Hand-over after my visit to the scanner builder.

They need a drive for the belt of a medical scanner, bought and replaced as one unit: an AC servo motor on a tensioning bracket, with its ribbed-belt pulley fitted. Volume is 3,000 a year. It is a mid-priced product; reliability counts as much as cost.

**Duty.** 300 W at 3,000 rpm, 0.95 N m rated, 2.9 N m peak, 4,000 rpm at most. The belt loads the shaft sideways with up to 176 N; allow 150 N along it. They want at least 120 N of drive at peak torque, and 5.5 m/s at 3,000 rpm. Bearings must last 20,000 hours. The room reaches 40 °C, without cooling air; IP44. Nothing needs holding with the power off.

**Electrics.** Their amplifier supplies 200 V, 1.9 A rated and 5.7 A peak, plus 5 V and a 3.6 V battery. Over RS-422 it reads absolute position, 8,192 counts a turn, with whole turns kept through power cuts. Leads of at least 200 mm end in a four-way power plug and a nine-way signal plug.

**Fit, seen from the pulley.** The motor's face follows their spares pattern: 70 mm pilot, 3 mm high, four M5 screws on a 90 mm circle. The five-rib PJ belt is centred 12 mm ahead of that face and pulls left. The unit hangs under a ledge 43.5 mm above the shaft, from two M6 screws 70 mm apart, one each side of the shaft: the right one 12 mm ahead of the face, the left one 9.5 mm behind it, in a 2 mm nut strip. Their M5 screw, 7.5 mm above the shaft and 10.5 mm ahead of the face, pulls the unit right; take-up at least 10 mm. The ledge ends 60 mm behind the face.

Without leads: 170 mm behind the face, 40 mm ahead, 110 mm wide, 95 mm below the ledge, 3.5 kg.

We have machining, presswork, sheet metal, winding and assembly, with suppliers for castings, forgings, mouldings, extrusions, sintered parts, plating and electronics.

**Design reasoning**

### What the belt asks of the motor

Two targets bracket the pulley. At 2.9 N m, a pull of 120 N allows at most 2 × 2.9 / 120 = 48 mm diameter. At 3,000 rpm, 5.5 m/s needs at least 35 mm. I take 41.5 mm, which gives 140 N and 6.5 m/s. The pulley can sit directly on the motor shaft, so there is no gearbox to add play or noise. Nothing needs holding with the power off, so there is no brake.

### A body the flange screws can pass

The M5 screws sit on a 90 mm circle, 31.8 mm from the axis in both directions. I want to drive them from behind into the bracket. A plain 76 mm square body would cover them. A round 76 mm body clears them, but four tie screws inside its wall, with 5 mm holes and 2 mm of metal each side, would cut the stator from 68 to 58 mm.

So the frame is 76 mm over its flats with a 13 mm square notch along each corner. The screwdriver runs down the notches, and the ties sit beside them. The price is a frame wall of only 2.6 mm at the notch roots and 2.1 mm inside the tie holes.

The frame is an aluminium 6063 extrusion, 96 mm long. A casting of that length with 1.5° draft would gain 2.5 mm of wall per side from end to end. Only the shallow end shields are die-cast, in A380. Four M4 ties clamp the three together.

### Torque within 1.9 A

With no cooling air, I want no current in the rotor, so it carries surface magnets: eight poles inside twelve wound teeth. The stack is 60 mm long with a 35 mm bore. The rotor measures 34 mm over its band, leaving a 0.5 mm gap.

Each tooth has 45 turns of 0.63 mm wire, and four coils in series make 180 turns a phase. Torque per amp is 3/√2 × 2 × 180 × 0.866 × 0.966 × 0.0175 × 0.06 × 0.78 T = 0.52 N m/A. The 0.78 T gap field is an estimate. Rated torque then needs 1.83 A of the 1.9 available, and peak torque 5.6 A of 5.7. That margin is thin; a weaker field would need a longer stack. Line voltage induced at 4,000 rpm is √3 × 0.52 × 419 / 3 = 126 V of the 200; the winding's drop under load comes on top and is still to be worked out.

Twelve teeth and eight poles cog every 15°. Two magnet rows staggered by half of that, 7.5°, cancel the main part. Both rows use one sheet: its ribs stand 3.75° off the position symmetrical to its key, and the rear pack is the front one turned over.

A 0.25 mm glass band holds the magnets. At 4,000 rpm a 5 g magnet pulls outward with about 13 N, which puts only a few MPa into the band.

### Shaft, bearings and pulley

The belt acts 18.5 mm ahead of the front bearing's centre, and the bearings stand 93.5 mm apart. The front one carries 176 × 112 / 93.5 = 211 N, the rear one 35 N. A sealed 6002 in front, rated at about 5.6 kN, would give (5,600 / 211)³ million turns, or some 100,000 hours at 3,000 rpm. A steady 150 N thrust toward the pulley, plus the rear spring's 45 N, would raise the equivalent load to 0.56 × 211 + 1.6 × 195 = 430 N and cut the life to about 12,000 hours. So the front bearing is a sealed 6202, 15 × 35 × 11 and rated at about 7.65 kN: at 0.56 × 211 + 1.7 × 195 = 450 N it runs (7,650 / 450)³ million turns, or about 27,000 hours. That costs a larger seat, plate and shaft collar. The extra width goes toward the pulley, which keeps the plate's screws 3 mm from the end turns; toward the stack it would leave 1 mm, too little for 200 V.

The front bearing locates the shaft both ways, with a circlip on its inner ring and a sprung plate on its outer ring. The 6200 behind floats under a 45 N wave spring, so the frame can grow with heat.

The C45 shaft is 11 mm under the pulley. Beside the keyway 8.5 mm remains, less the end thread, and peak torque stresses it to about 25 MPa. The 4 mm key sees 2.9 / 0.0055 = 527 N, also about 25 MPa on its flank in the pulley. A set screw presses on the key. The hub stands 0.5 mm beyond the shaft, so an end disc clamps the pulley against the shaft's shoulder.

### Hanging under the ledge and taking up the belt

The ledge screws lie on opposite sides of the motor's face, so one flange cannot reach both. A 3 mm steel plate gets one wing bent forward and one bent back. A third bend makes the ear for the tensioning screw. A cast bracket would need its own die; three brake bends do the job at this volume.

Both slots are 19 mm long and open outward. With the screws 70 mm apart, the motor slides 13 mm with both shanks fully inside. Belt pull 43.5 mm below the ledge makes 7.7 N m, or 110 N at each screw. At 12.25 mm from the plate's face, that bends a 39 mm wide wing to about 23 MPa. The motor's 30 N, at most 74 mm back, adds 38 MPa if one wing takes it all, and a 150 N thrust on the shaft 112 MPa. That would make 173 MPa, and DC01 may yield at 140 MPa. Shared evenly by both wings it is 98 MPa; if a load test shows that they don't share it, the bracket needs a stronger steel. If the ear alone holds the belt, it sees about 30 MPa.

Only 2.5 mm separates the left wing from the flange. The 2 mm nut strip fits, but its screw may stand out below the strip by 0.5 mm at most.

### Knowing the angle after a power cut

An incremental disc would need a homing move at each start, or a lamp lit from the battery. I use a glass disc with tracks of 256, 255 and 240 periods. Their phases against each other name the period, and 32 steps in each period give 8,192 counts. Two magnetic latches over a ring magnet count whole turns on the battery.

A moulded base carries lamp, mask and board from one seat. Toleranced lengths hold the 1.6 mm gap from disc to photo array within 0.45 mm, so nobody sets it. The board's array, latches and controller are still to be modelled.

### Keeping splashes out and leads in

The front bearing's own seals close the shaft's passage; a separate lip seal would add friction and length. A foam gasket seals the encoder cap, and one rubber moulding seals the lead cover, the frame's hole and the power cable. Feet on both covers set the squeeze. The lead cover starts 78 mm behind the face, clear of the ledge.

Flying leads reach the customer's plugs directly. Ribs grip the power cable and a tie inside the cap holds the encoder cable. Earth has its own wire and screw on the rear shield.

### How the pieces are made

At 3,000 a year, dies pay for the shields, the glass-filled PBT mouldings and the sheets, of which each motor takes 120 for the stator and 120 for the rotor. Pulley, end disc, shaft and encoder hub are turned. The bracket, bearing plate and mask are laser-cut. Bearings, magnets, disc, lamp, plugs and all fasteners but the tie screws are bought.

### Order of assembly and service

The wound and varnished stator slides into the frame at 180 °C. The frame then opens by about 0.25 mm, against a shrink of 0.09 mm nominal and 0.17 mm at most. That most stresses the frame to about 0.17 / 68 × 69,000 = 172 MPa, and higher at its thin walls; 6063-T6 may yield at 170 MPa. Unless a fuller sum clears it, the sheets' tolerance must be narrowed. The front shield takes its bearing and plate, then the rotor and circlip, and this unit goes into the stator. Spring, rear shield and ties follow, then encoder, cap, lead cover, bracket, earth terminal and pulley.

An earth terminal pointing straight up would stand in the way of one bracket screw and have to come off first in service. If it were then forgotten, a 200 V motor would run unearthed. So the terminal points outward, 40° above the level, and its barrel and wire clear that screw's notch. The encoder cable crosses behind it and has to be bent aside. A loop of slack inside the cap lets it lift far enough to reach the plug.

### Check against the note

**Met by calculation (limits in brackets):**
- Belt drive 140 N (120) at 2.9 N m, and 6.5 m/s (5.5) at 3,000 rpm.
- Bearing fatigue life about 27,000 hours (20,000) under the belt's load and a 150 N thrust toward the pulley that never lets up.
- Take-up 13 mm (10).
- Reach 148 mm (170) behind the face and 33.5 mm (40) ahead.
- Width 94 mm (110), and 82.5 mm (95) below the ledge.
- Mass under 3 kg (3.5).
- Leads over 220 mm (200), with the four-way and nine-way plugs.
- Pilot, screw circle, belt line, ledge screws and tensioning screw as given.

**To be tested:**
- Rated and peak torque within the amplifier's current, and 300 W at a 40 °C room. The air under the cap is estimated at 90 °C, which the sockets must stand. JST GH sockets and plugs are rated only to 85 °C, so the board has a latching series of the same 1.25 mm pitch rated for 105 °C; the pads to its maker's pattern aren't in the model yet.
- 4,000 rpm, for voltage, balance and heat.
- The 150 N along the shaft, on the bracket's wings too. The bearing plate is estimated to hold over 500 N.
- Grease life, IP44, encoder accuracy and turn counting.

**Not costed:** the unit price, which needs the suppliers' quotes.

**Weak spots still open:** the frame may yield at its tightest shrink fit, until a fuller sum or a narrower tolerance settles it. The bracket gives its M5 screws only 2.8 mm of thread, so they are tightened to 2 N m; if a strength sum finds that short, it needs pressed-in nuts and longer screws. The nut strip is thin, and the buyer must say what torque and screw length it takes. The shaft has no seal beyond its bearing's, and must get one if splashes pass.

design.py (build123d, millimetres) builds the pieces and their assembly, and ends with product, the parts list, where each made piece names the folder of its shop programs. Its other words: bodies: what moves as one, the first standing still; joins: how the copies of a body hold; joints: a tree, each at 0 in the pose drawn; flexible: thin and springy; cables: drawn only; order: each copy with the way it comes from, and how far; show: about six seconds of the product at work; stands: false if it is held, hung or bolted down; mounted: what a wall, door or bench holds; part_of: the larger machine; in_place: wound, tied or threaded where it sits; yearly: how many are made in a year; spec: the ratings, loads, sizes and flows of such a product; drives: what moves each axis; tools: tool points with their payload; tolerances: datums, sizes and fits that matter, by piece. Part 1 of 2:

FILE: design.py
"""Pieces on the motor's axis are built along z, which runs from the flange face to the rear; their y is up, their x to the left.
A size ending in _AT is a distance behind the flange face."""
import math

from build123d import *


# ---- Motor outside
AXIS_HEIGHT = 39
SQUARE = 76  # over the flats of flange and frame
FLAT = 50  # width of each flat, between the corner notches
CORNER_R, NOTCH_R = 1, 3
FLANGE_T, FLANGE_R = 8, 8
FRAME_L = 96
REAR_T = 6  # thickness of the rear shield
REAR_BREAK = 0.4  # chamfer round the rear shield's turned face
MOTOR_L = 148  # flange face to the end of the cap
FRAME_END_AT = FLANGE_T + FRAME_L
BODY_END_AT = FRAME_END_AT + REAR_T
MOUNT_PCD, MOUNT_HOLE = 90, 5.5  # flange pattern: PCD 90, four M5
PILOT_D, PILOT_H, RIM_D = 70, 3, 65  # pilot 70 h7
DISH_AT, DISH_R = 1, 2  # floor of the ring groove in the flange face
BOSS_D, BOSS_H = 42, 1.5
LABEL_W, LABEL_L, LABEL_T, LABEL_R, LABEL_AT = 30, 25, 0.2, 1.5, 47

# ---- Shop sizes
FIT, CLOSE_FIT = 0.02, 0.01  # clearance of pilots and spigots, and of the hubs on the ground shaft; it comes off the shaft
TIGHT, BEARING_TIGHT = 0.04, 0.005  # interference of press fits, and of the bearing seats (k5)
SHRINK = 0.09  # the stator in its frame, 0.06 to 0.17 at the limits: 90 C takes 0.05 of it, and the frame at 180 C opens 0.25 to let it in
LEAD_IN = 0.5
NOSE_R, FINE_NOSE_R = 0.4, 0.2  # turned inside corners
STOCK = 0.5  # machining stock on the die castings
DRAFT_OUT, DRAFT_IN, DRAFT_PLASTIC, SHUT_OFF = 1.5, 3, 1, 4
CAST_R, ROOT_R = 1, 0.5  # inside corners of castings and mouldings
PITCH = {3: 0.5, 4: 0.7, 5: 0.8}  # ISO metric coarse
CLEAR = {3: 3.4, 4: 4.5, 5: 5.5}
DRILL_POINT = 140

# ---- Bracket: x to the right, y up, z toward the pulley
SHEET_T, BEND_R = 3, 2
BRACKET_LEFT, BRACKET_RIGHT, BRACKET_TOP = -49, 40, 41
BRACKET_BORE = 70.1
BRACKET_CORNER, BRACKET_NIP = 8, 1.5
WING_TOP, WING_L, WING_CHAMFER = 43.5, 23, 2  # the two slotted flanges, over the outside
BACK_WING_TO, FRONT_WING_FROM = -10, 0
SLOT_FROM, SLOT_W = 8.5, 7.5  # for the host's M6 screws; the left one comes from above into a nut strip of 2, which slides between wing and motor
SLOT_L = 19  # leaves over half of each wing to lie on the brake's die
RELIEF_W, RELIEF_D = 1, 0.5  # slits beside the wings' bends
SCORE_Y, SCORE_W, SCORE_D = 35.5, 0.2, 0.3  # the line across the face, where the left wing's bend lies on the die; the laser scores it
EAR_FROM, EAR_TO, EAR_L = -25, 14.5, 19
EAR_HOLE_Y, EAR_HOLE_Z = 7.5, 10.5  # M5, for the host's tensioning screw

# ---- Pulley and end disc
DRUM_D, DRUM_L, DRUM_CHAMFER = 41.5, 14, 0.8
HUB_D, HUB_CHAMFER = 30, 1
PULLEY_L = 25.5  # 0.5 beyond the shaft's end, so that the disc clamps it on the shoulder
RIBS, RIB_PITCH, RIB_ANGLE, RIB_DEPTH, RIB_ROOT = 5, 2.34, 40, 2, 0.4  # ISO 9982 profile PJ
SET_SCREW_AT, SET_SCREW_L = -24.5, 10
DISC_D, DISC_T, DISC_SINK = 25.5, 3, 10
EDGE_BREAK = 0.2
END_SCREW_HEAD, END_SCREW_L = 8, 12  # JIS B 1111 M4

# ---- Shaft
SHAFT_D, SHAFT_END_AT, PULLEY_AT = 11, -30, -5  # 11 h6
KEY_W, KEY_L, KEY_AT, KEY_SEAT, KEY_WAY = 4, 20, -18, 2.5, 1.8  # DIN 6885 A
END_THREAD = 12  # M4
FRONT_BEARING, FRONT_BEARING_AT = (15, 35, 11), 1  # 6202-2RS: bore, outside, width; its seat is the pulley's shoulder
REAR_BEARING, REAR_BEARING_AT = (10, 30, 9), 95.5  # 6200-2RS
FRONT_RACE_D, REAR_RACE_D, RING_LAND = 21.7, 16.4, 2.6  # over the inner rings; the outer rings' faces beside the seals
CIRCLIP_T, CIRCLIP_GROOVE, CIRCLIP_SLOT = 1, 14.3, 1.1  # DIN 471 15 x 1
COLLAR_D, CORE_SEAT_D, NECK_D, STUB_D = 20, 16, 14.5, 8  # the core's seat has a straight knurl
CORE_KEYWAY_W, CORE_KEYWAY_FLOOR = 3, 7.1  # along the core's seat; its floor from the axis
STUB_END_AT, STUB_THREAD = 121, 7  # M3
UNDERCUT_W, UNDERCUT_D = 1, 0.2  # run-out of the grinding wheel

# ---- Stator: 12 teeth, 45 turns each, star; 0.52 N m/A when hot
STACK_AT, STACK_L, LAM_T = 24, 60, 0.5
LAMS = round(STACK_L / LAM_T)
STACK_END_AT = STACK_AT + STACK_L
STATOR_D, STATOR_BORE = 68, 35
TEETH, TOOTH_W, SHOE_R, YOKE_R, MOUTH_W, SLOT_R = 12, 5, 19, 29.5, 2.2, 0.8
WELD_ANGLES, WELD_GROOVE_D = (60, 180, 300), 2
LUG_W, LUG_WAY = 2, 2.5  # a lug on every sheet runs in the frame's groove, and clocks the stator as it goes in
PEG_PCD, PEG_HOLE, PEG_D, PEG_L = 62, 2, 1.8, 2.5
LINER_T, LINER_LIP = 0.5, 1.6  # the lips overhang the shoes' tips
WEDGE_T, WEDGE_PLAY = 1, 0.05  # shuts the slot's mouth: 2.6 of creepage from wire to iron
INSULATOR_T, INSULATOR_D, INSULATOR_BORE = 2.5, 64.4, 35.4  # liners and wedges stand as far out of the iron: 2.5 of creepage
GUARD_T, GUARD_W, GUARD_H, FENCE_D = 1.2, 7, 4, 61.8  # walls that keep the end turns
COIL_FROM, COIL_TO, COIL_GAP = SHOE_R + LINER_T + WEDGE_T, 28.7, 0.8  # along the tooth; half the winding needle's lane
WIRE_D = 0.63

# ---- Rotor: 8 poles in two staggered rows, on two bonded packs
POLES, STAGGER = 8, 7.5
CORE_D, NUB_W, NUB_H, DIE_R = 28, 1, 0.5, 0.25
TAB_W, TAB_FROM = CORE_KEYWAY_W - 0.06, 7.4  # the key in each sheet's bore; its tip from the axis
MAGNET_T, MAGNET_EDGE, MAGNET_ARC, MAGNET_GLUE = 2.7, 1, 39.5, 0.05
MAGNET_L = STACK_L / 2 - 0.5  # each pack is stacked to its height within half a sheet
BAND_T = 0.25  # leaves an air gap of 0.5
BALANCE_D, BALANCE_T, BALANCE_PCD, BALANCE_HOLE, BALANCE_HOLES = 32, 3, 25, 3, 12

# ---- Frame and shields
FRAME_BORE = 66  # behind the stator
TIE_X, TIE_Y, TIE_HOLE, TIE_L = 20, 33, 5, 110  # M4 tie screws
PIN_AT, PIN_D, PIN_L, PIN_OUT, PIN_HOLE = (TIE_X, -TIE_Y), 3, 10, 4, 3.3  # an ISO 8752 pin in each shield clocks it on the frame
LEAD_HOLE, LEAD_HOLE_X, LEAD_HOLE_Y = 12, 2, 3.5
SPIGOT_L, SPIGOT_T, WEB_T = 2.5, 2.5, 3.5
HUB_WALL, SCREW_BOSS_D, RIB_T = 3.5, 7.5, 2.5
FRONT_HOLE = 26  # room for the circlip and its pliers; the bearing's seal shuts it
PLATE_D, PLATE_BORE, PLATE_T, PLATE_PCD = 55, 29, 1.5, 44  # bearing plate
PLATE_NIP = 0.3  # its screws spring it down onto the hub, by 0.13 at the least, for over 500 N on the bearing; it is drawn flat
SPRING_D, SPRING_BORE, SPRING_T, SPRING_H = 29.6, 24.7, 0.4, 1.5  # wave spring, 2.6 high when free
REGISTER_D, REGISTER_H, REGISTER_BORE = 24, 2, 18  # centres the encoder
BAFFLE_T, REAR_HOLE = 3, STUB_D + 1  # a wall close round the shaft parts the bearing from the optics
M3_L, FRONT_THREAD, REAR_THREAD = 8, 7.3, 5.8
EARTH_X, EARTH_Y, EARTH_SCREW_L = 33.5, 18, 8  # the screw behind the blue terminal
EARTH_TURN = 40  # the terminal points outward, clear of the bracket screw's notch
LOCK_WASHER = {4: (7, 1.2, 1.2), 5: (9.2, 1.2, 1.8)}  # outside, thickness, width
MOUNT_SCREW_L = 12

# ---- Lead cover and its seal: x to the right, y to the rear, z up
COVER_W, COVER_L, COVER_H, COVER_AT, COVER_R = 33, 26, 11, 91, 1
COVER_WALL, COVER_BLOCK = 1.6, 9.3
COVER_SCREW_X, COVER_SCREW_Y, COVER_SINK_D, COVER_SINK, COVER_SCREW_L = 12, 8.5, 7, 1.6, 14
COVER_FOOT_D = 5.2  # the screws clamp through three feet, which set the squeeze
SEAL_T, SEAL_FITTED, SLEEVE_T, SLEEVE_FITTED = 1.5, 1.2, 1.1, 0.8  # free and squeezed: under the cover, and round the cable
SLEEVE_LONG, BUSH_L, BUSH_T = 4.3, 5.4, 1
GRIP_PLACES, GRIP_W, GRIP_BITE = (-11.2, -8.2), 1.2, 1.2  # two hard ribs behind the sleeve bite into the sheath
SHEATH_BEYOND = 3  # past the tunnel
POWER_D, ENCODER_D, EARTH_D = 8, 8.5, 3.6  # cables
CORE_WIRE_D = 2.5
LEAD_WIRE_D, SIGNAL_WIRE_D, LAMP_WIRE_D = 1.6, 0.9, 0.6
CABLE_Z = SLEEVE_FITTED + POWER_D / 2

# ---- Encoder: heights over the rear shield's face
BASE_D, BASE_BORE, BASE_T, BASE_WALL, BASE_WALL_H = 46, REGISTER_D + 0.1, 2.4, 1.6, 12
BASE_PCD, BASE_ANGLES, BASE_PAD_D, BASE_PAD_T = 36, (60, 160, 310), 6, 3  # uneven, so that it fits one way only
BASE_PEG, BASE_PEG_D, BASE_PEG_L, BASE_PEG_DEPTH = (17, 120), 2.9, 2, 2.5  # radius and angle; it clocks the base in the rear shield
PILLAR_X, PILLAR_D, BOARD_PEG_D = 20.3, 3.2, 2  # two pegs locate the board, in a hole and a slot
POST_PCD, POST_D, POST_PILOT, POST_DEPTH, POST_CORE, BOARD_SCREW_L = 40, 5, 1.9, 9, 2.4, 9.5
TRACK_R, LAMP_Z, LAMP_BORE, LAMP_SLOT, TOWER_CORE = 14.5, 5, 5.5, 2, 1.6  # 256 periods of 0.36 on the middle track
LAMP_FLANGE_D, LAMP_CAN_D, LAMP_CAN_H, LAMP_LENS_D, LAMP_H = 5.4, 4.7, 4.6, 4.4, 5.6  # TO-46
LAMP_LEAD_L, LAMP_LEAD_PITCH = 2.2, 2.54  # cropped
MASK_L, MASK_W, MASK_T, MASK_Z, MASK_PIN_X, MASK_PIN_D = 14, 7.6, 0.5, 11, 4.8, 1.2
WINDOW_W, WINDOW_L = 2.4, 3.6  # it stops the lens's stray rim light
CODE_D, CODE_BORE, CODE_T, CODE_Z = 33.2, 15, 1, 13  # 1.5 clear of the mask and 1.6 of the array, within 0.45
CODE_HUB_D, CODE_HUB_Z, CODE_FLANGE_D, CODE_FLANGE_T = 12, 4, 19, 1.5
CODE_PILOT_D = CODE_BORE - 2 * FIT  # centres the disc
COUNT_MAGNET, COUNT_SEAT_D = (12, 6, 2), 12.15  # outside, bore, length; two magnetic latches count its turns
BOARD_D, BOARD_T, BOARD_Z, BOARD_HOLE, BOARD_SCREW_HOLE = 46, 1.6, 16.5, 8, 2.6
BOARD_PEG_HOLE, BOARD_PEG_SLOT = 2.1, 2.8
BOARD_FLAT_R, LAMP_NOTCH_R, LAMP_NOTCH_W = 22, 20.4, 3  # room for the cap's facet and for the lamp's wires
SOCKET_X, SOCKET_Y, SOCKET_WAYS, SOCKET_PITCH = -12.5, 3, 8, 1.25  # a latching series for 105 C
LAMP_SOCKET_X, LAMP_SOCKET_Y = -7.8, -16  # the same series, two ways
CAP_D, CAP_WALL, CAP_R, CAP_FLANGE_D, CAP_FLANGE_T = 54, 2, 3, 57, 2.4
CAP_PCD, CAP_EAR_D, CAP_FOOT_D = 61, 9.6, 5.6  # the screws clamp through four feet, which set the squeeze
CAP_ANGLES = (0, 90, 180, 285)  # uneven, so that it fits one way only
GASKET_D, GASKET_BORE, GASKET_T, GASKET_FITTED = 55, 48, 2, 1.3  # closed-cell EPDM foam, free and squeezed
CAP_H = MOTOR_L - BODY_END_AT - GASKET_FITTED
OUTLET_ANGLE, OUTLET_Z, OUTLET_R, OUTLET_HOLE, FACET_Z = 45, 27, 24.5, 12, 17.5  # the cable's grommet
GROMMET_D, GROMMET_BORE, GROMMET_LIP = 16, 8, 2  # the cable stretches its bore
SHEATH_END_R, SLACK_R, SLACK_RISE = 13, 8, 5  # a loop of the cores lets the cap lift off far enough to reach the plug

# ---- Plugs, ties and earth terminal
NOSE_W, NOSE_L, SHELL_W, SHELL_L, CLAMP_W, CLAMP_L = 13, 10, 15, 14.5, 16, 21
FLARE_W, FLARE_FROM, FLARE_TO, CLAMP_SEAM, WAY_W = 21.5, 9, 16, 0.4, 2.8
POWER_PLUG_W, POWER_PLUG_T, POWER_PLUG_L, POWER_PITCH = 25, 7.5, 35, 6
BUNDLE_W = 13
TIE_SIZES = {2.5: (1, 5, 4.7, 3.6), 3.6: (1.2, 6.4, 6.2, 4.6)}  # by width: thickness, and the head's length, width and height
RING_HOLE, RING_D, RING_T, BARREL_D, BARREL_L = 4.3, 8.5, 0.8, 4, 4.8
SLEEVE_D, SLEEVE_FROM, SLEEVE_L = 4.9, 7.8, 10.5
MARKER_D, MARKER_L = 6, 13

UP = (Align.CENTER, Align.CENTER, Align.MIN)
DOWN = (Align.CENTER, Align.CENTER, Align.MAX)


def tan(degrees):
    return math.tan(math.radians(degrees))


def polar(r, degrees):
    return (r * math.cos(math.radians(degrees)), r * math.sin(math.radians(degrees)))


def turned(point, degrees):
    """The point (x, y), turned about the origin."""
    c, s = polar(1, degrees)
    return (point[0] * c - point[1] * s, point[0] * s + point[1] * c, *point[2:])


MOUNT_HOLES = [polar(MOUNT_PCD / 2, 45 + 90 * k) for k in range(4)]
TIE_HOLES = [turned((TIE_X, TIE_Y), 90 * k) for k in range(4)]
THIRDS = (90, 210, 330)
PLATE_HOLES = [polar(PLATE_PCD / 2, a) for a in THIRDS]
PEGS = [polar(PEG_PCD / 2, 120 * k) for k in range(3)]
WELD_GROOVES = [polar(STATOR_D / 2, a) for a in WELD_ANGLES]
POSTS = [polar(POST_PCD / 2, a) for a in THIRDS]
BASE_HOLES = [polar(BASE_PCD / 2, a) for a in BASE_ANGLES]
PILLARS = [(side * PILLAR_X, 0) for side in (-1, 1)]
CAP_HOLES = [polar(CAP_PCD / 2, a) for a in CAP_ANGLES]
CAP_EARS = [turned(hole, -OUTLET_ANGLE) for hole in CAP_HOLES]  # on the cap, whose outlet is along its x
COVER_HOLES = [(-COVER_SCREW_X, -COVER_SCREW_Y), (-COVER_SCREW_X, COVER_SCREW_Y), (COVER_SCREW_X, -COVER_SCREW_Y)]
COIL_ANGLES = [60 + k * 360 / TEETH for k in range(TEETH)]  # U, V, W in turn, from the three under the lead hole
SLOT_ANGLES = [(k + 0.5) * 360 / TEETH for k in range(TEETH)]
MAGNET_ANGLES = [k * 360 / POLES + side * STAGGER / 2 for side in (-1, 1) for k in range(POLES)]  # the front row, then the rear


def shape(corners, plane=Plane.XY):
    """A sketch through corners (x, y) or (x, y, radius)."""
    with BuildSketch(plane) as sketch:
        Polygon(*[c[:2] for c in corners], align=None)
        for x, y, radius in (c for c in corners if len(c) == 3):
            fillet(sketch.vertices().sort_by_distance((x, y, 0))[0], radius)
    return sketch.sketch


def section(corners):
    """Half a section through the axis, from corners (r, z) or (r, z, radius)."""
    return shape(corners, Plane.XZ)


def drill_depth(size, thread):
    """Depth of the tap drill's full diameter under a blind thread."""
    return thread + 1.8 * PITCH[size]


def tapped_hole(size, thread):
    """A blind tapped hole from z = 0 down, with the drill's point."""
    core, deep = (size - PITCH[size]) / 2, drill_depth(size, thread)
    with BuildPart() as hole:
        revolve(section([(0, 0), (size / 2, 0), (size / 2, -thread), (core, -thread), (core, -deep), (0, -deep - core / tan(DRILL_POINT / 2))]), Axis.Z)
    return hole.part


def drilled_hole(d, depth):
    """A blind hole from z = 0 down, with the drill's point."""
    with BuildPart() as hole:
        revolve(section([(0, 0), (d / 2, 0), (d / 2, -depth), (0, -depth - d / 2 / tan(DRILL_POINT / 2))]), Axis.Z)
    return hole.part


def upstand(width, height, draft):
    """Half the section of a boss or rib on a floor at z = 0, with its draft and the radius at its root."""
    root = width / 2 + height * tan(draft)
    return [(0, -ROOT_R), (root + ROOT_R, -ROOT_R), (root + ROOT_R, 0), (root, 0, ROOT_R), (width / 2, height), (0, height)]


def boss(d, height, draft):
    with BuildPart() as round_boss:
        revolve(section(upstand(d, height, draft)), Axis.Z)
    return round_boss.part


def rib(width, length, height, draft):
    """Along x."""
    with BuildPart() as straight_rib:
        extrude(shape(upstand(width, height, draft), Plane.YZ), length / 2, both=True)
        mirror(about=Plane.XZ)
    return straight_rib.part


# ======== Bracket, pulley, end disc
BEND_OUT = BEND_R + SHEET_T
WING_ROOT = WING_TOP - BEND_OUT


def bend_section(plane, root, z, way):
    """The quarter ring of a bend that starts at root along the plane's x, about an axis at height z."""
    with BuildSketch(plane) as ring:
        with Locations((root, z)):
            Circle(BEND_OUT)
            Circle(BEND_R, mode=Mode.SUBTRACT)
            Rectangle(BEND_OUT, BEND_OUT, align=(Align.MIN, Align.MAX if way > 0 else Align.MIN), mode=Mode.INTERSECT)
    return ring.sketch


def wing_outline(inner, outer):
    """A slotted wing from its inner end to its open end: (x, distance from the outside of the plate)."""
    way, c = math.copysign(1, outer - inner), WING_CHAMFER
    slot_end = outer - way * SLOT_L
    return [(outer, BEND_OUT), (outer, SLOT_FROM), (slot_end, SLOT_FROM), (slot_end, SLOT_FROM + SLOT_W), (outer, SLOT_FROM + SLOT_W),
            (outer, WING_L - c), (outer - way * c, WING_L), (inner + way * c, WING_L), (inner, WING_L - c), (inner, BEND_OUT)]


EAR_OUTLINE = [(EAR_FROM, BEND_OUT), (EAR_FROM, EAR_L - WING_CHAMFER), (EAR_FROM + WING_CHAMFER, EAR_L),
               (EAR_TO - WING_CHAMFER, EAR_L), (EAR_TO, EAR_L - WING_CHAMFER), (EAR_TO, BEND_OUT)]
BRACKET_FOOT = [(BRACKET_LEFT, -AXIS_HEIGHT + BRACKET_NIP), (BRACKET_LEFT + BRACKET_NIP, -AXIS_HEIGHT),
                (BRACKET_RIGHT - BRACKET_CORNER, -AXIS_HEIGHT), (BRACKET_RIGHT, -AXIS_HEIGHT + BRACKET_CORNER)]
BRACKET_TONGUE = [(FRONT_WING_FROM, WING_ROOT - RELIEF_D), (FRONT_WING_FROM - RELIEF_W, WING_ROOT - RELIEF_D), (FRONT_WING_FROM - RELIEF_W, BRACKET_TOP),
                  (BACK_WING_TO + RELIEF_W, BRACKET_TOP), (BACK_WING_TO + RELIEF_W, WING_ROOT - RELIEF_D), (BACK_WING_TO, WING_ROOT - RELIEF_D)]


def make_bracket():
    wing_top = Plane.XZ.offset(-WING_TOP)
    ear_side = Plane.YZ.offset(BRACKET_RIGHT + BEND_R)
    with BuildPart() as bracket:
        plate = [*BRACKET_FOOT, (BRACKET_RIGHT, WING_ROOT), (FRONT_WING_FROM, WING_ROOT), *BRACKET_TONGUE, (BACK_WING_TO, WING_ROOT), (BRACKET_LEFT, WING_ROOT)]
        extrude(shape(plate), SHEET_T, dir=(0, 0, 1))
        # left wing, bent back over the motor
        extrude(bend_section(Plane.YZ.offset(BRACKET_LEFT), WING_ROOT, -BEND_R, -1), BACK_WING_TO - BRACKET_LEFT, dir=(1, 0, 0))
        extrude(shape([(x, SHEET_T - d) for x, d in wing_outline(BACK_WING_TO, BRACKET_LEFT)], wing_top), SHEET_T, dir=(0, -1, 0))
        # right wing, bent forward over the pulley
        extrude(bend_section(Plane.YZ.offset(FRONT_WING_FROM), WING_ROOT, BEND_OUT, 1), BRACKET_RIGHT - FRONT_WING_FROM, dir=(1, 0, 0))
        extrude(shape(wing_outline(FRONT_WING_FROM, BRACKET_RIGHT), wing_top), SHEET_T, dir=(0, -1, 0))
        # tensioning ear
        extrude(bend_section(Plane.XZ.offset(-EAR_FROM), BRACKET_RIGHT, BEND_OUT, 1), EAR_TO - EAR_FROM, dir=(0, 1, 0))
        extrude(shape(EAR_OUTLINE, ear_side), SHEET_T, dir=(1, 0, 0))
        with BuildSketch(ear_side):
            with Locations((EAR_HOLE_Y, EAR_HOLE_Z)):
                Circle(5 / 2)
        extrude(amount=SHEET_T, mode=Mode.SUBTRACT)
        with BuildSketch():
            Circle(BRACKET_BORE / 2)
            with Locations(*MOUNT_HOLES):
                Circle(5 / 2)
        extrude(amount=SHEET_T, mode=Mode.SUBTRACT)
        Cone(BRACKET_BORE / 2 + LEAD_IN, BRACKET_BORE / 2, LEAD_IN, align=UP, mode=Mode.SUBTRACT)  # lead-in for the pilot
        with Locations((BRACKET_LEFT, SCORE_Y, SHEET_T)):
            Box(BACK_WING_TO - BRACKET_LEFT, SCORE_W, SCORE_D, align=(Align.MIN, Align.CENTER, Align.MAX), mode=Mode.SUBTRACT)
    return bracket.part


RIB_PLACES = [-DRUM_L / 2 + (k - (RIBS - 1) / 2) * RIB_PITCH for k in range(RIBS)]
SET_SCREW_Z = SET_SCREW_AT - PULLEY_AT


def make_pulley():
    """z = 0 is the face on the shaft's shoulder."""
    bore, drum, hub, c = SHAFT_D / 2, DRUM_D / 2, HUB_D / 2, DRUM_CHAMFER
    mouth = RIB_ROOT / 2 + RIB_DEPTH * tan(RIB_ANGLE / 2)
    with BuildPart() as pulley:
        revolve(section([(bore, -EDGE_BREAK), (bore + EDGE_BREAK, 0), (drum - c, 0), (drum, -c), (drum, c - DRUM_L), (drum - c, -DRUM_L), (hub, -DRUM_L, NOSE_R),
                         (hub, HUB_CHAMFER - PULLEY_L), (hub - HUB_CHAMFER, -PULLEY_L), (bore + LEAD_IN, -PULLEY_L), (bore, LEAD_IN - PULLEY_L)]), Axis.Z)
        for z in RIB_PLACES:
            groove = [(drum, z + mouth), (drum - RIB_DEPTH, z + RIB_ROOT / 2), (drum - RIB_DEPTH, z - RIB_ROOT / 2), (drum, z - mouth)]
            revolve(section(groove), Axis.Z, mode=Mode.SUBTRACT)
        Box(KEY_W, bore + KEY_WAY, PULLEY_L, align=(Align.CENTER, Align.MIN, Align.MAX), mode=Mode.SUBTRACT)  # keyway
        with Locations(Location((0, 0, SET_SCREW_Z), (-90, 0, 0))):
            Cylinder(5 / 2, HUB_D, align=UP, mode=Mode.SUBTRACT)
    return pulley.part


def make_end_disc():
    """z = 0 bears on the pulley's hub."""
    rim, hole, c = DISC_D / 2, CLEAR[4] / 2, EDGE_BREAK
    with BuildPart() as disc:
        revolve(section([(hole, 0), (rim - c, 0), (rim, c), (rim, DISC_T - c), (rim - c, DISC_T), (DISC_SINK / 2, DISC_T), (hole, DISC_T - DISC_SINK / 2 + hole)]), Axis.Z)
    return disc.part


# ======== Shaft and rotor
FRONT_SHOULDER_AT = FRONT_BEARING_AT + FRONT_BEARING[2]
REAR_SEAT_END_AT = REAR_BEARING_AT + REAR_BEARING[2]
SHAFT_STEPS = [  # diameter, from, to
    (SHAFT_D - CLOSE_FIT, SHAFT_END_AT, PULLEY_AT),
    (FRONT_BEARING[0] + BEARING_TIGHT, PULLEY_AT, FRONT_SHOULDER_AT),
    (COLLAR_D, FRONT_SHOULDER_AT, STACK_AT - BALANCE_T),
    (CORE_SEAT_D + TIGHT, STACK_AT - BALANCE_T, STACK_END_AT + BALANCE_T + 1),
    (NECK_D, STACK_END_AT + BALANCE_T + 1, REAR_BEARING_AT),
    (REAR_BEARING[0] + BEARING_TIGHT, REAR_BEARING_AT, REAR_SEAT_END_AT + 1),
    (STUB_D - CLOSE_FIT, REAR_SEAT_END_AT + 1, STUB_END_AT),
]
SHAFT_CHAMFERS = [LEAD_IN, 0.4, EDGE_BREAK, 0.3, EDGE_BREAK, 0.4, LEAD_IN]
CENTRE_D = 5  # countersinks at both ends, for the centres
SHAFT_GROOVES = [  # diameter, from, width
    (SHAFT_D - 2 * UNDERCUT_D, PULLEY_AT - UNDERCUT_W, UNDERCUT_W),
    (CIRCLIP_GROOVE, FRONT_BEARING_AT - CIRCLIP_SLOT, CIRCLIP_SLOT),
    (FRONT_BEARING[0] - 2 * UNDERCUT_D, FRONT_SHOULDER_AT - UNDERCUT_W, UNDERCUT_W),
    (CORE_SEAT_D - 2 * UNDERCUT_D, STACK_AT - BALANCE_T, UNDERCUT_W),
    (REAR_BEARING[0] - 2 * UNDERCUT_D, REAR_BEARING_AT, UNDERCUT_W),
    (STUB_D - 2 * UNDERCUT_D, REAR_SEAT_END_AT + 1, UNDERCUT_W),
]
COLLAR = 2  # the largest step; those before it are chamfered in front, those after it behind
CORE_KEYWAY = (STACK_AT - 0.5, SHAFT_STEPS[COLLAR + 1][2])  # centres of its ends; it is open to the rear


def shaft_outline():
    outline = []
    for k, ((d, start, end), c) in enumerate(zip(SHAFT_STEPS, SHAFT_CHAMFERS)):
        outline += [(d / 2 - c, start), (d / 2, start + c)] if k <= COLLAR else [(d / 2, start, NOSE_R)]
        outline += [(d / 2, end - c), (d / 2 - c, end)] if k >= COLLAR else [(d / 2, end)]
    return outline


def make_shaft():
    with BuildPart() as shaft:
        revolve(section([(0, SHAFT_END_AT + CENTRE_D / 2), (CENTRE_D / 2, SHAFT_END_AT), *shaft_outline(), (CENTRE_D / 2, STUB_END_AT), (0, STUB_END_AT - CENTRE_D / 2)]), Axis.Z)
        for d, start, width in SHAFT_GROOVES:
            revolve(section([(d / 2, start), (COLLAR_D, start), (COLLAR_D, start + width), (d / 2, start + width)]), Axis.Z, mode=Mode.SUBTRACT)
        with BuildSketch(Plane.XZ.offset(KEY_SEAT - SHAFT_D / 2)):
            with Locations((0, KEY_AT)):
                SlotOverall(KEY_L, KEY_W, rotation=90)
        extrude(amount=-KEY_W, mode=Mode.SUBTRACT)
        with BuildSketch(Plane.XZ.offset(-CORE_KEYWAY_FLOOR)):
            with Locations((0, sum(CORE_KEYWAY) / 2)):
                SlotCenterToCenter(CORE_KEYWAY[1] - CORE_KEYWAY[0], CORE_KEYWAY_W, rotation=90)
        extrude(amount=-CORE_KEYWAY_W, mode=Mode.SUBTRACT)
        with Locations(Location((0, 0, SHAFT_END_AT), (180, 0, 0))):
            add(tapped_hole(4, END_THREAD), mode=Mode.SUBTRACT)
        with Locations((0, 0, STUB_END_AT)):
            add(tapped_hole(3, STUB_THREAD), mode=Mode.SUBTRACT)
    return shaft.part


def make_rotor_lamination():
    """Its ribs stand half the stagger off its key, so that the rear pack is the front one turned over."""
    with BuildPart() as lamination:
        with BuildSketch():
            Circle(CORE_D / 2)
            with PolarLocations(CORE_D / 2, POLES, start_angle=180 / POLES - STAGGER / 2):
                Rectangle(2 * NUB_H, NUB_W)  # ribs that space the magnets
            Circle(CORE_SEAT_D / 2, mode=Mode.SUBTRACT)
            with Locations((0, TAB_FROM)):
                RectangleRounded(TAB_W, TAB_W, DIE_R, align=(Align.CENTER, Align.MIN))
        extrude(amount=LAM_T)
    return lamination.part


def make_magnet():
    r, half = CORE_D / 2 + MAGNET_GLUE, MAGNET_ARC / 2
    with BuildPart() as magnet:
        with BuildSketch():
            with BuildLine():
                seat = ThreePointArc(polar(r, -half), (r, 0), polar(r, half))
                crown = ThreePointArc(polar(r + MAGNET_EDGE, -half), (r + MAGNET_T, 0), polar(r + MAGNET_EDGE, half))
                Line(seat @ 0, crown @ 0)
                Line(seat @ 1, crown @ 1)
            make_face()
        extrude(amount=MAGNET_L, dir=(0, 0, 1))
    return magnet.part


def ring(outside, bore, length):
    with BuildPart() as tube:
        Cylinder(outside / 2, length, align=UP)
        Hole(bore / 2)
    return tube.part


def make_rotor_band():
    crowns = CORE_D + 2 * (MAGNET_GLUE + MAGNET_T)
    return ring(crowns + 2 * BAND_T, crowns, STACK_L)


def make_balance_plate():
    with BuildPart() as plate:
        Cylinder(BALANCE_D / 2, BALANCE_T, align=UP)
        Hole(CORE_SEAT_D / 2)
        chamfer(plate.edges().filter_by(GeomType.CIRCLE), 0.3)
        with PolarLocations(BALANCE_PCD / 2, BALANCE_HOLES):
            Hole(BALANCE_HOLE / 2)  # for balancing putty
    return plate.part


# ======== Stator
HALF_PITCH = 180 / TEETH


def on_tooth(along, across, *radius):
    """A point beside the tooth below a slot whose middle is the x axis."""
    return turned((along, across, *radius), -HALF_PITCH)


def both_sides(half, *middle):
    return [*half, *middle, *[(p[0], -p[1], *p[2:]) for p in reversed(half)]]


def slot_wall(inset):
    """Shoe corner, yoke corner and the middle of the slot's bottom, that far off the iron."""
    side, radius = TOOTH_W / 2 + inset, SLOT_R - inset
    bottom = ((YOKE_R - inset) / math.cos(math.radians(HALF_PITCH)), 0, radius)
    return on_tooth(SHOE_R + inset, side, radius), on_tooth(YOKE_R - inset, side, radius), bottom


def slot_outline():
    shoe, yoke, bottom = slot_wall(0)
    tip = on_tooth(SHOE_R, SHOE_R * tan(HALF_PITCH) - MOUTH_W / 2 / math.cos(math.radians(HALF_PITCH)))
    return both_sides([(STATOR_BORE / 2 - 1, -MOUTH_W / 2), tip, shoe, yoke], bottom)


def liner_path(inset):
    shoe, yoke, bottom = slot_wall(inset)
    return both_sides([on_tooth(SHOE_R + inset, TOOTH_W / 2 + LINER_LIP), shoe, yoke], bottom)


def make_stator_lamination():
    with BuildPart() as lamination:
        with BuildSketch():
            Circle((STATOR_D + SHRINK) / 2)
            Circle(STATOR_BORE / 2, mode=Mode.SUBTRACT)
            with PolarLocations(0, TEETH, start_angle=HALF_PITCH):
                add(shape(slot_outline()), mode=Mode.SUBTRACT)
            with Locations((STATOR_D / 2, 0)):
                Circle(LUG_W / 2)
            with Locations(*WELD_GROOVES):
                Circle(WELD_GROOVE_D / 2, mode=Mode.SUBTRACT)
            with Locations(*PEGS):
                Circle(PEG_HOLE / 2, mode=Mode.SUBTRACT)
        extrude(amount=LAM_T)
    return lamination.part


LINER_L = STACK_L + 2 * INSULATOR_T


def make_slot_liner():
    with BuildPart() as liner:
        extrude(shape(liner_path(0) + liner_path(LINER_T)[::-1]), LINER_L, dir=(0, 0, 1))
    return liner.part


def wedge_outline():
    """A foot that lies on both lips of the liner, and a web that parts the slot's two coils."""
    under, over, side, slant = SHOE_R + LINER_T, COIL_FROM - WEDGE_PLAY, TOOTH_W / 2 + LINER_T + WEDGE_PLAY, math.cos(math.radians(HALF_PITCH))
    root = on_tooth(over, over * tan(HALF_PITCH) - WEDGE_T / 2 / slant, DIE_R)
    tip = (COIL_TO / slant, -WEDGE_T / 2, DIE_R)
    return [(under / slant, 0), *both_sides([on_tooth(under, side, SLOT_R - LINER_T), on_tooth(over, side, DIE_R), root, tip])]


def make_slot_wedge():
    with BuildPart() as wedge:
        extrude(shape(wedge_outline()), LINER_L, dir=(0, 0, 1))
    return wedge.part


def make_insulator():
    """z = 0 lies on the end of the stack."""
    lean = GUARD_H * tan(DRAFT_PLASTIC)
    fence, rim, top = FENCE_D / 2, INSULATOR_D / 2, INSULATOR_T + GUARD_H
    with BuildPart() as insulator:
        with BuildSketch():
            Circle(INSULATOR_D / 2)
            Circle(INSULATOR_BORE / 2, mode=Mode.SUBTRACT)
            with PolarLocations(0, TEETH, start_angle=HALF_PITCH):
                add(shape(slot_outline()), mode=Mode.SUBTRACT)
        extrude(amount=INSULATOR_T)
        with BuildSketch(Plane.XY.offset(INSULATOR_T)):
            with PolarLocations(SHOE_R - GUARD_T / 2, TEETH):
                Rectangle(GUARD_T, GUARD_W)
        extrude(amount=GUARD_H, taper=DRAFT_PLASTIC)
        revolve(section([(fence - 0.2, 0), (fence - 0.2, INSULATOR_T), (fence, INSULATOR_T + 0.2), (fence + lean, top), (rim - lean, top), (rim, INSULATOR_T), (rim, 0)]), Axis.Z)
        with Locations(*PEGS):
            Cone(PEG_D / 2 - 0.1, PEG_D / 2, PEG_L, align=DOWN)
    return insulator.part


def coil_build(along):
    """Depth of the winding beside the tooth."""
    return along * tan(HALF_PITCH) - COIL_GAP - TOOTH_W / 2 - LINER_T


def make_coil():
    """On the tooth along x; z = 0 is the middle of the stack."""
    width = TOOTH_W + 2 * LINER_T
    with BuildPart() as coil:
        for along in (COIL_FROM, COIL_TO):
            with BuildSketch(Plane.YZ.offset(along)):
                RectangleRounded(width + 2 * coil_build(along), LINER_L + 2 * coil_build(along), coil_build(along))
        loft()
        Box(STATOR_D, width, LINER_L, mode=Mode.SUBTRACT)
    return coil.part


# ======== Frame and shields
CROSS = [turned(corner, 90 * k) for k in range(4) for corner in ((SQUARE / 2, FLAT / 2, CORNER_R), (FLAT / 2, FLAT / 2, NOTCH_R), (FLAT / 2, SQUARE / 2, CORNER_R))]
STATOR_SEAT_L = STACK_END_AT - FLANGE_T
FRAME_COVER_HOLES = [(-x, COVER_AT - FLANGE_T + y) for x, y in COVER_HOLES]  # x and z, on the top
FRAME_LEAD_HOLE = (-LEAD_HOLE_X, COVER_AT + LEAD_HOLE_Y - FLANGE_T)
PIN_DEPTH = PIN_OUT + 1


def stator_keyway():
    with BuildSketch() as keyway:
        SlotCenterPoint((0.4 * STATOR_D, 0), (STATOR_D / 2, 0), LUG_WAY)
    return keyway.sketch


def make_frame():
    """An extruded section; z = 0 seats on the front shield."""
    seat, rear, c = STATOR_D / 2, FRAME_BORE / 2, LEAD_IN
    with BuildPart() as frame:
        extrude(shape(CROSS), FRAME_L, dir=(0, 0, 1))
        with Locations(*TIE_HOLES):
            Hole(TIE_HOLE / 2)
        extrude(stator_keyway(), FRAME_L, mode=Mode.SUBTRACT)
        revolve(section([(0, 0), (seat + c, 0), (seat, c), (seat, STATOR_SEAT_L), (rear, STATOR_SEAT_L), (rear, FRAME_L - c), (rear + c, FRAME_L), (0, FRAME_L)]), Axis.Z, mode=Mode.SUBTRACT)
        with BuildSketch(Plane.XZ):
            with Locations(*FRAME_COVER_HOLES):
                Circle(3 / 2)
            with Locations(FRAME_LEAD_HOLE):
                Circle(LEAD_HOLE / 2)
        extrude(amount=-SQUARE / 2, mode=Mode.SUBTRACT)
        with Locations(Location((*PIN_AT, 0), (180, 0, 0)), (*PIN_AT, FRAME_L)):
            add(drilled_hole(PIN_HOLE, PIN_DEPTH), mode=Mode.SUBTRACT)
    return frame.part


FRONT_HUB_END = FRONT_SHOULDER_AT - PLATE_NIP
FRONT_POCKET = DISH_AT + WEB_T


def front_shield_casting():
    """As it leaves the die, parted at the flange's rear face; z = 0 is the finished flange face."""
    face, back, top = -STOCK, FLANGE_T + STOCK, FRONT_HUB_END + STOCK
    pilot, spigot, hub, bore = PILOT_D / 2 + STOCK, STATOR_D / 2 + STOCK, FRONT_BEARING[1] / 2 + HUB_WALL, FRONT_BEARING[1] / 2 - STOCK
    lip, tip, inner, floor = -PILOT_H - STOCK, FLANGE_T + SPIGOT_L, STATOR_D / 2 - SPIGOT_T, FRONT_BEARING_AT + STOCK
    hole, lean, slant = FRONT_HOLE / 2 - STOCK, tan(DRAFT_IN), 2 * DRAFT_IN
    with BuildPart() as casting:
        with BuildSketch(Plane.XY.offset(back)):
            RectangleRounded(SQUARE, SQUARE, FLANGE_R)
            Circle(inner + 1, mode=Mode.SUBTRACT)
        extrude(amount=face - back, taper=DRAFT_OUT)
        revolve(section([
            (hole + lean * (floor + BOSS_H), -BOSS_H), (BOSS_D / 2, -BOSS_H, CAST_R), (BOSS_D / 2 + tan(slant) * (DISH_AT + BOSS_H), DISH_AT, 1.5),
            (RIM_D / 2 - tan(slant) * (DISH_AT - lip), DISH_AT, DISH_R), (RIM_D / 2, lip), (pilot, lip), (pilot + lean * PILOT_H, face, CAST_R),
            (pilot + 2 * CAST_R, face), (pilot + 2 * CAST_R, back), (spigot + lean * SPIGOT_L, back, CAST_R), (spigot, tip), (inner, tip), (inner - lean * (tip - FRONT_POCKET), FRONT_POCKET, CAST_R),
            (hub + lean * (top - FRONT_POCKET), FRONT_POCKET, CAST_R), (hub, top), (bore + 0.2, top), (bore - 0.2, floor, CAST_R), (hole, floor)]), Axis.Z)
        with Locations((0, 0, FRONT_POCKET)):
            with Locations(*PLATE_HOLES):
                add(boss(SCREW_BOSS_D, top - FRONT_POCKET, DRAFT_IN))
            with PolarLocations((hub + inner) / 2, 6, start_angle=THIRDS[0]):
                add(rib(RIB_T, inner - hub + 2, FLANGE_T - FRONT_POCKET, DRAFT_IN))
    return casting.part


def make_front_shield():
    pilot, spigot, bore, c, far = (PILOT_D - FIT) / 2, (STATOR_D - FIT) / 2, FRONT_BEARING[1] / 2, LEAD_IN, SQUARE
    tip, beyond = FLANGE_T + SPIGOT_L, FRONT_HUB_END + 2
    with BuildPart() as shield:
        add(front_shield_casting())
        # flange face and pilot
        revolve(section([(far, 0), (pilot, 0, NOSE_R), (pilot, c - PILOT_H), (pilot - c, -PILOT_H), (0, -PILOT_H), (0, -2 * PILOT_H), (far, -2 * PILOT_H)]), Axis.Z, mode=Mode.SUBTRACT)
        # frame seat, spigot, hub face and bearing bore
        revolve(section([(far, FLANGE_T), (spigot, FLANGE_T, NOSE_R), (spigot, tip - c), (spigot - c, tip), (spigot - c, FRONT_HUB_END), (bore + c, FRONT_HUB_END), (bore, FRONT_HUB_END - c),
                         (bore, FRONT_BEARING_AT, FINE_NOSE_R), (FRONT_HOLE / 2, FRONT_BEARING_AT), (FRONT_HOLE / 2, -PILOT_H), (0, -PILOT_H), (0, beyond), (far, beyond)]), Axis.Z, mode=Mode.SUBTRACT)
        with Locations(*MOUNT_HOLES):
            Hole(MOUNT_HOLE / 2)
        with Locations(*TIE_HOLES):
            Hole(4 / 2)
        with Locations(*[(x, y, FRONT_HUB_END) for x, y in PLATE_HOLES]):
            add(tapped_hole(3, FRONT_THREAD), mode=Mode.SUBTRACT)
        with Locations((*PIN_AT, FLANGE_T)):
            add(drilled_hole(PIN_D, PIN_L - PIN_OUT), mode=Mode.SUBTRACT)
    return shield.part


REAR_HUB_END = REAR_BEARING_AT - FRAME_END_AT
REAR_SEAT_D = REAR_BEARING[1] + CLOSE_FIT  # 30 G7: the outer ring floats
REAR_FLOOR = REAR_HUB_END + REAR_BEARING[2] + SPRING_H
REAR_POCKET = REAR_T - WEB_T
BAFFLE_Z = REAR_T - BAFFLE_T
CAP_BOSSES = [polar(CAP_PCD / 2 - 2, a) for a in CAP_ANGLES]  # they back the spigot where the cap's screws go


def rear_shield_casting():
    """As it leaves the die, parted at the face toward the frame; z = 0 is that face, finished."""
    seat, back, top, floor = -STOCK, REAR_T + STOCK, REAR_T + REGISTER_H, REAR_FLOOR - STOCK
    spigot, inner, hub, bore = FRAME_BORE / 2 + STOCK, FRAME_BORE / 2 - SPIGOT_T, REAR_BEARING[1] / 2 + HUB_WALL, REAR_BEARING[1] / 2 - STOCK
    register, recess, hole, lean = REGISTER_D / 2 + STOCK, REGISTER_BORE / 2, REAR_HOLE / 2 - STOCK, tan(DRAFT_IN)
    with BuildPart() as casting:
        with BuildSketch(Plane.XY.offset(seat)):
            add(shape(CROSS))
            Circle(inner + 1, mode=Mode.SUBTRACT)
        extrude(amount=back - seat, dir=(0, 0, 1), taper=DRAFT_OUT)
        revolve(section([
            (hole - 0.2, BAFFLE_Z), (recess - 0.2, BAFFLE_Z, CAST_R), (recess, floor),
            (bore - 0.2, floor, CAST_R), (bore + 0.2, REAR_HUB_END), (hub, REAR_HUB_END), (hub + lean * (REAR_POCKET - REAR_HUB_END), REAR_POCKET, CAST_R),
            (inner - lean * (REAR_POCKET + SPIGOT_L), REAR_POCKET, CAST_R), (inner, -SPIGOT_L), (spigot, -SPIGOT_L), (spigot + lean * SPIGOT_L, seat, CAST_R),
            (spigot + 2 * CAST_R, seat), (spigot, back), (register + lean * REGISTER_H, back, CAST_R), (register, top),
            (recess, top), (recess - 0.2, REAR_T, CAST_R), (hole, REAR_T)]), Axis.Z)
        with BuildSketch(Plane.XY.offset(REAR_POCKET + CAST_R)):
            with Locations(*BASE_HOLES):
                Circle(SCREW_BOSS_D / 2 + 0.2)
        extrude(amount=-REAR_POCKET - CAST_R - SPIGOT_L, taper=DRAFT_IN)
        with Locations(*[Location((x, y, REAR_POCKET), (180, 0, 0)) for x, y in CAP_BOSSES]):
            add(boss(SCREW_BOSS_D, REAR_POCKET + SPIGOT_L, DRAFT_IN))
    return casting.part


def make_rear_shield():
    spigot, bore, register, c, far = (FRAME_BORE - FIT) / 2, REAR_SEAT_D / 2, (REGISTER_D - FIT) / 2, LEAD_IN, SQUARE
    top = REAR_T + REGISTER_H
    with BuildPart() as shield:
        add(rear_shield_casting())
        # frame seat and spigot
        revolve(section([(far, 0), (spigot, 0, NOSE_R), (spigot, c - SPIGOT_L), (spigot - c, -SPIGOT_L), (spigot - c, -2 * SPIGOT_L), (far, -2 * SPIGOT_L)]), Axis.Z, mode=Mode.SUBTRACT)
        # bearing bore, encoder register and rear face
        revolve(section([(0, REAR_HUB_END), (bore + c, REAR_HUB_END), (bore, REAR_HUB_END + c), (bore, REAR_FLOOR, FINE_NOSE_R), (REAR_HOLE / 2, REAR_FLOOR), (REAR_HOLE / 2, top),
                         (register - c, top), (register, top - c), (register, REAR_T, NOSE_R), (far, REAR_T), (far, top + 1), (0, top + 1)]), Axis.Z, mode=Mode.SUBTRACT)
        rear_face = shield.faces().filter_by(Plane.XY).sort_by_distance((0, SQUARE / 2, REAR_T))[0]
        chamfer(rear_face.outer_wire().edges(), REAR_BREAK)
        with Locations(*TIE_HOLES):
            Hole(CLEAR[4] / 2)
        with Locations((EARTH_X, EARTH_Y)):
            Hole(4 / 2)
        with Locations(PIN_AT):
            Hole(PIN_D / 2)
        with Locations((*polar(*BASE_PEG), REAR_T)):
            add(drilled_hole(PIN_D, BASE_PEG_DEPTH), mode=Mode.SUBTRACT)
        with Locations(*[(x, y, REAR_T) for x, y in BASE_HOLES + CAP_HOLES]):
            add(tapped_hole(3, REAR_THREAD), mode=Mode.SUBTRACT)
    return shield.part


def make_bearing_plate():
    with BuildPart() as plate:
        with BuildSketch():
            Circle(PLATE_D / 2)
            Circle(PLATE_BORE / 2, mode=Mode.SUBTRACT)
            with Locations(*PLATE_HOLES):
                Circle(CLEAR[3] / 2, mode=Mode.SUBTRACT)
        extrude(amount=PLATE_T)
    return plate.part


def make_nameplate():
    with BuildPart() as plate:
        with BuildSketch():
            RectangleRounded(LABEL_W, LABEL_L, LABEL_R)
        extrude(amount=LABEL_T)
    return plate.part


# ======== Lead cover: z = 0 is the frame's top
BLOCK_X = COVER_W / 2 - COVER_BLOCK
BLOCK_Y = COVER_L / 2 - COVER_BLOCK


def arch(x, radius):
    """The section of the cable's tunnel, across x: round above the cable, with drafted sides down to the frame."""
    spread = CABLE_Z * tan(SHUT_OFF)
    with BuildSketch(Plane.YZ.offset(x)) as sketch:
        with BuildLine():
            ThreePointArc((radius, CABLE_Z), (0, CABLE_Z + radius), (-radius, CABLE_Z))
            Polyline((-radius, CABLE_Z), (-radius - spread, 0), (radius + spread, 0), (radius, CABLE_Z))
        make_face()
    return sketch.sketch


COVER_ROOM = [(-BLOCK_X, COVER_WALL - COVER_L / 2, 1), (BLOCK_X, COVER_WALL - COVER_L / 2, 1), (BLOCK_X, -BLOCK_Y, 2), (COVER_W / 2 - COVER_WALL, -BLOCK_Y, 1),
              (COVER_W / 2 - COVER_WALL, COVER_L / 2 - COVER_WALL, 1), (-BLOCK_X, COVER_L / 2 - COVER_WALL, 1)]

def make_lead_cover():
    foot = Plane.XY.offset(SEAL_FITTED)
    with BuildPart() as cover:
        with BuildSketch(foot):
            RectangleRounded(COVER_W, COVER_L, COVER_R)
        extrude(amount=COVER_H - SEAL_FITTED, taper=DRAFT_PLASTIC)
        fillet(cover.edges().group_by(Axis.Z)[-1], 0.4)
        extrude(shape(COVER_ROOM, foot), COVER_H - SEAL_FITTED - COVER_WALL, dir=(0, 0, 1), taper=DRAFT_PLASTIC, mode=Mode.SUBTRACT)
        fillet(cover.edges().filter_by_position(Axis.Z, COVER_H - COVER_WALL - 0.01, COVER_H - COVER_WALL + 0.01), ROOT_R)
        extrude(arch(-COVER_W / 2, CABLE_Z), COVER_BLOCK + 1, dir=(1, 0, 0), mode=Mode.SUBTRACT)  # squeezes the seal's sleeve round the cable
        crest, root = CABLE_Z + POWER_D / 2 - GRIP_BITE, COVER_H - COVER_WALL / 2
        for x in GRIP_PLACES:
            half, foot_half = GRIP_W / 2, GRIP_W / 2 + (root - crest) * tan(SHUT_OFF)
            extrude(section([(x - half, crest, 0.3), (x + half, crest, 0.3), (x + foot_half, root), (x - foot_half, root)]), POWER_D / 2 + 0.5, both=True)
        with Locations(*[(x, y, COVER_H) for x, y in COVER_HOLES]):
            Cylinder(COVER_SINK_D / 2, COVER_SINK, align=DOWN, mode=Mode.SUBTRACT)
        with Locations(*COVER_HOLES):
            Cylinder(COVER_FOOT_D / 2, SEAL_FITTED, align=UP)
            Cone(CLEAR[3] / 2 + 0.15, CLEAR[3] / 2, COVER_H - COVER_SINK, align=UP, mode=Mode.SUBTRACT)
    return cover.part


def make_lead_seal():
    """Gasket, cable sleeve and bush in one, drawn free: the cover squeezes it."""
    with BuildPart() as seal:
        with BuildSketch():
            RectangleRounded(COVER_W, COVER_L, COVER_R)
            with Locations(*COVER_HOLES):
                Circle(COVER_FOOT_D / 2 + 0.1, mode=Mode.SUBTRACT)
        extrude(amount=SEAL_T)
        with Locations((LEAD_HOLE_X, LEAD_HOLE_Y)):  # the bush that lines the frame's hole
            Cone(LEAD_HOLE / 2 - 0.1, LEAD_HOLE / 2, BUSH_L, align=DOWN)
            Hole(LEAD_HOLE / 2 - BUSH_T)
        extrude(arch(-COVER_W / 2, POWER_D / 2 + SLEEVE_T), SLEEVE_LONG, dir=(1, 0, 0))
        with BuildSketch(Plane.YZ.offset(-COVER_W / 2)):
            with Locations((0, CABLE_Z)):
                Circle(POWER_D / 2)
        extrude(amount=COVER_W / 2, mode=Mode.SUBTRACT)
    return seal.part


# ======== Encoder: z = 0 is the rear shield's face
MASK_PINS = [(side * MASK_PIN_X, 0) for side in (-1, 1)]
PILLAR_TOP = BOARD_Z - 0.5  # the board rests on the three posts alone


def make_encoder_base():
    rim, lean = BASE_D / 2, BASE_WALL_H * tan(DRAFT_PLASTIC)
    with BuildPart() as base:
        revolve(section([(BASE_BORE / 2 + LEAD_IN, 0), (rim, 0), (rim - lean, BASE_WALL_H), (rim - BASE_WALL, BASE_WALL_H), (rim - BASE_WALL - lean, BASE_T, ROOT_R),
                         (BASE_BORE / 2, BASE_T), (BASE_BORE / 2, LEAD_IN)]), Axis.Z)
        with Locations(*[(x, y, BASE_T) for x, y in POSTS]):
            add(boss(POST_D, BOARD_Z - BASE_T, DRAFT_PLASTIC))
        with Locations(*[(x, y, BASE_T) for x, y in PILLARS]):
            add(boss(PILLAR_D, PILLAR_TOP - BASE_T, DRAFT_PLASTIC))
        Cone(rim, rim - BOARD_Z * tan(DRAFT_PLASTIC), BOARD_Z, align=UP, mode=Mode.INTERSECT)
        with Locations(*[(x, y, PILLAR_TOP) for x, y in PILLARS]):
            Cylinder(BOARD_PEG_D / 2, BOARD_Z + BOARD_T - PILLAR_TOP, align=UP)
        with Locations(polar(*BASE_PEG)):
            Cylinder(BASE_PEG_D / 2, BASE_PEG_L, align=DOWN)
        chamfer(base.edges().group_by(Axis.Z)[0] + base.edges().group_by(Axis.Z)[-1], 0.4)
        with Locations(*BASE_HOLES):
            Cylinder(BASE_PAD_D / 2, BASE_PAD_T, align=UP)
            Hole(CLEAR[3] / 2)
        with Locations(*[(x, y, BOARD_Z) for x, y in POSTS]):
            Cone(POST_PILOT / 2 - 0.09, POST_PILOT / 2, POST_DEPTH, align=DOWN, mode=Mode.SUBTRACT)
        with Locations(*POSTS):
            Cone(POST_CORE / 2 + 0.15, POST_CORE / 2, BOARD_Z - POST_DEPTH - 1.5, align=UP, mode=Mode.SUBTRACT)
        # the lamp's tower, with its seat, a slot for the leads and two pins for the mask
        with BuildSketch(Plane.XY.offset(BASE_T)):
            with Locations((0, -TRACK_R)):
                SlotOverall(MASK_L + 0.4, MASK_W + 0.4)
        extrude(amount=MASK_Z - BASE_T, taper=DRAFT_PLASTIC)
        with Locations((0, -TRACK_R, LAMP_Z)):
            Cone(LAMP_BORE / 2, LAMP_BORE / 2 + 0.1, MASK_Z - LAMP_Z, align=UP, mode=Mode.SUBTRACT)
        with BuildSketch(Plane.XY.offset(MASK_Z)):
            with Locations((0, -TRACK_R - 1.6)):
                SlotOverall(7.4, LAMP_SLOT + 0.3, rotation=90)
        extrude(amount=BASE_T - MASK_Z, taper=DRAFT_PLASTIC, mode=Mode.SUBTRACT)
        with Locations(*[(x, -TRACK_R, MASK_Z) for x, _ in MASK_PINS]):
            Cylinder(MASK_PIN_D / 2, MASK_T, align=UP)
        with Locations(*[(x, -TRACK_R) for x, _ in MASK_PINS]):
            Cone(TOWER_CORE / 2 + 0.2, TOWER_CORE / 2, MASK_Z - BASE_WALL, align=UP, mode=Mode.SUBTRACT)
    return base.part


def make_slit_mask():
    with BuildPart() as mask:
        with BuildSketch():
            SlotOverall(MASK_L, MASK_W)
            Rectangle(WINDOW_W, WINDOW_L, mode=Mode.SUBTRACT)
            with Locations(*MASK_PINS):
                Circle(MASK_PIN_D / 2 + 0.05, mode=Mode.SUBTRACT)
        extrude(amount=MASK_T)
    return mask.part


CODE_HUB_TOP = CODE_Z + CODE_T
CODE_HUB_SEAT = STUB_END_AT - BODY_END_AT


def make_encoder_hub():
    """Its screw clamps it on the shaft's end with 0.7 N m, where 0.03 is asked, at any angle: the controller stores the rotor's zero."""
    body, flange, pilot, seat, bore, c = CODE_HUB_D / 2, CODE_FLANGE_D / 2, CODE_PILOT_D / 2, COUNT_SEAT_D / 2, STUB_D / 2, 0.3
    with BuildPart() as hub:
        revolve(section([(bore + c, CODE_HUB_Z), (body - c, CODE_HUB_Z), (body, CODE_HUB_Z + c), (body, CODE_Z - CODE_FLANGE_T, FINE_NOSE_R), (flange, CODE_Z - CODE_FLANGE_T), (flange, CODE_Z),
                         (pilot, CODE_Z, FINE_NOSE_R), (pilot, CODE_HUB_TOP - c), (pilot - c, CODE_HUB_TOP), (seat + c, CODE_HUB_TOP), (seat, CODE_HUB_TOP - c), (seat, CODE_Z, FINE_NOSE_R),
                         (CLEAR[3] / 2, CODE_Z), (CLEAR[3] / 2, CODE_HUB_SEAT), (bore, CODE_HUB_SEAT, FINE_NOSE_R), (bore, CODE_HUB_Z + c)]), Axis.Z)
    return hub.part


def make_code_disc():
    with BuildPart() as disc:
        add(ring(CODE_D, CODE_BORE, CODE_T))
        chamfer(disc.edges().filter_by(GeomType.CIRCLE), EDGE_BREAK)
    return disc.part


def make_count_magnet():
    with BuildPart() as magnet:
        add(ring(*COUNT_MAGNET))
        fillet(magnet.edges().filter_by(GeomType.CIRCLE), EDGE_BREAK)
    return magnet.part


def make_encoder_board():
    with BuildPart() as board:
        with BuildSketch():
            Circle(BOARD_D / 2)
            Circle(BOARD_HOLE / 2, mode=Mode.SUBTRACT)
            with Locations(*POSTS):
                Circle(BOARD_SCREW_HOLE / 2, mode=Mode.SUBTRACT)
            with Locations(PILLARS[0]):
                SlotOverall(BOARD_PEG_SLOT, BOARD_PEG_HOLE, mode=Mode.SUBTRACT)
            with Locations(PILLARS[1]):
                Circle(BOARD_PEG_HOLE / 2, mode=Mode.SUBTRACT)
            with PolarLocations(BOARD_FLAT_R, 1, start_angle=OUTLET_ANGLE):
                Rectangle(BOARD_D, BOARD_D, align=(Align.MIN, Align.CENTER), mode=Mode.SUBTRACT)
            SlotCenterPoint((0, -BOARD_D / 2), (0, -LAMP_NOTCH_R), LAMP_NOTCH_W, mode=Mode.SUBTRACT)
        extrude(amount=BOARD_T)
    return board.part


def cap_flange():
    with BuildSketch() as flange:
        Circle(CAP_FLANGE_D / 2)
        with Locations(*CAP_EARS):
            Circle(CAP_EAR_D / 2)
        fillet(flange.vertices().filter_by(lambda v: abs(math.hypot(v.X, v.Y) - CAP_FLANGE_D / 2) < 0.01), 2)
        Circle(CAP_D / 2 - CAP_WALL, mode=Mode.SUBTRACT)
    return flange.sketch


CAP_OUTLET_Z = OUTLET_Z - GASKET_FITTED
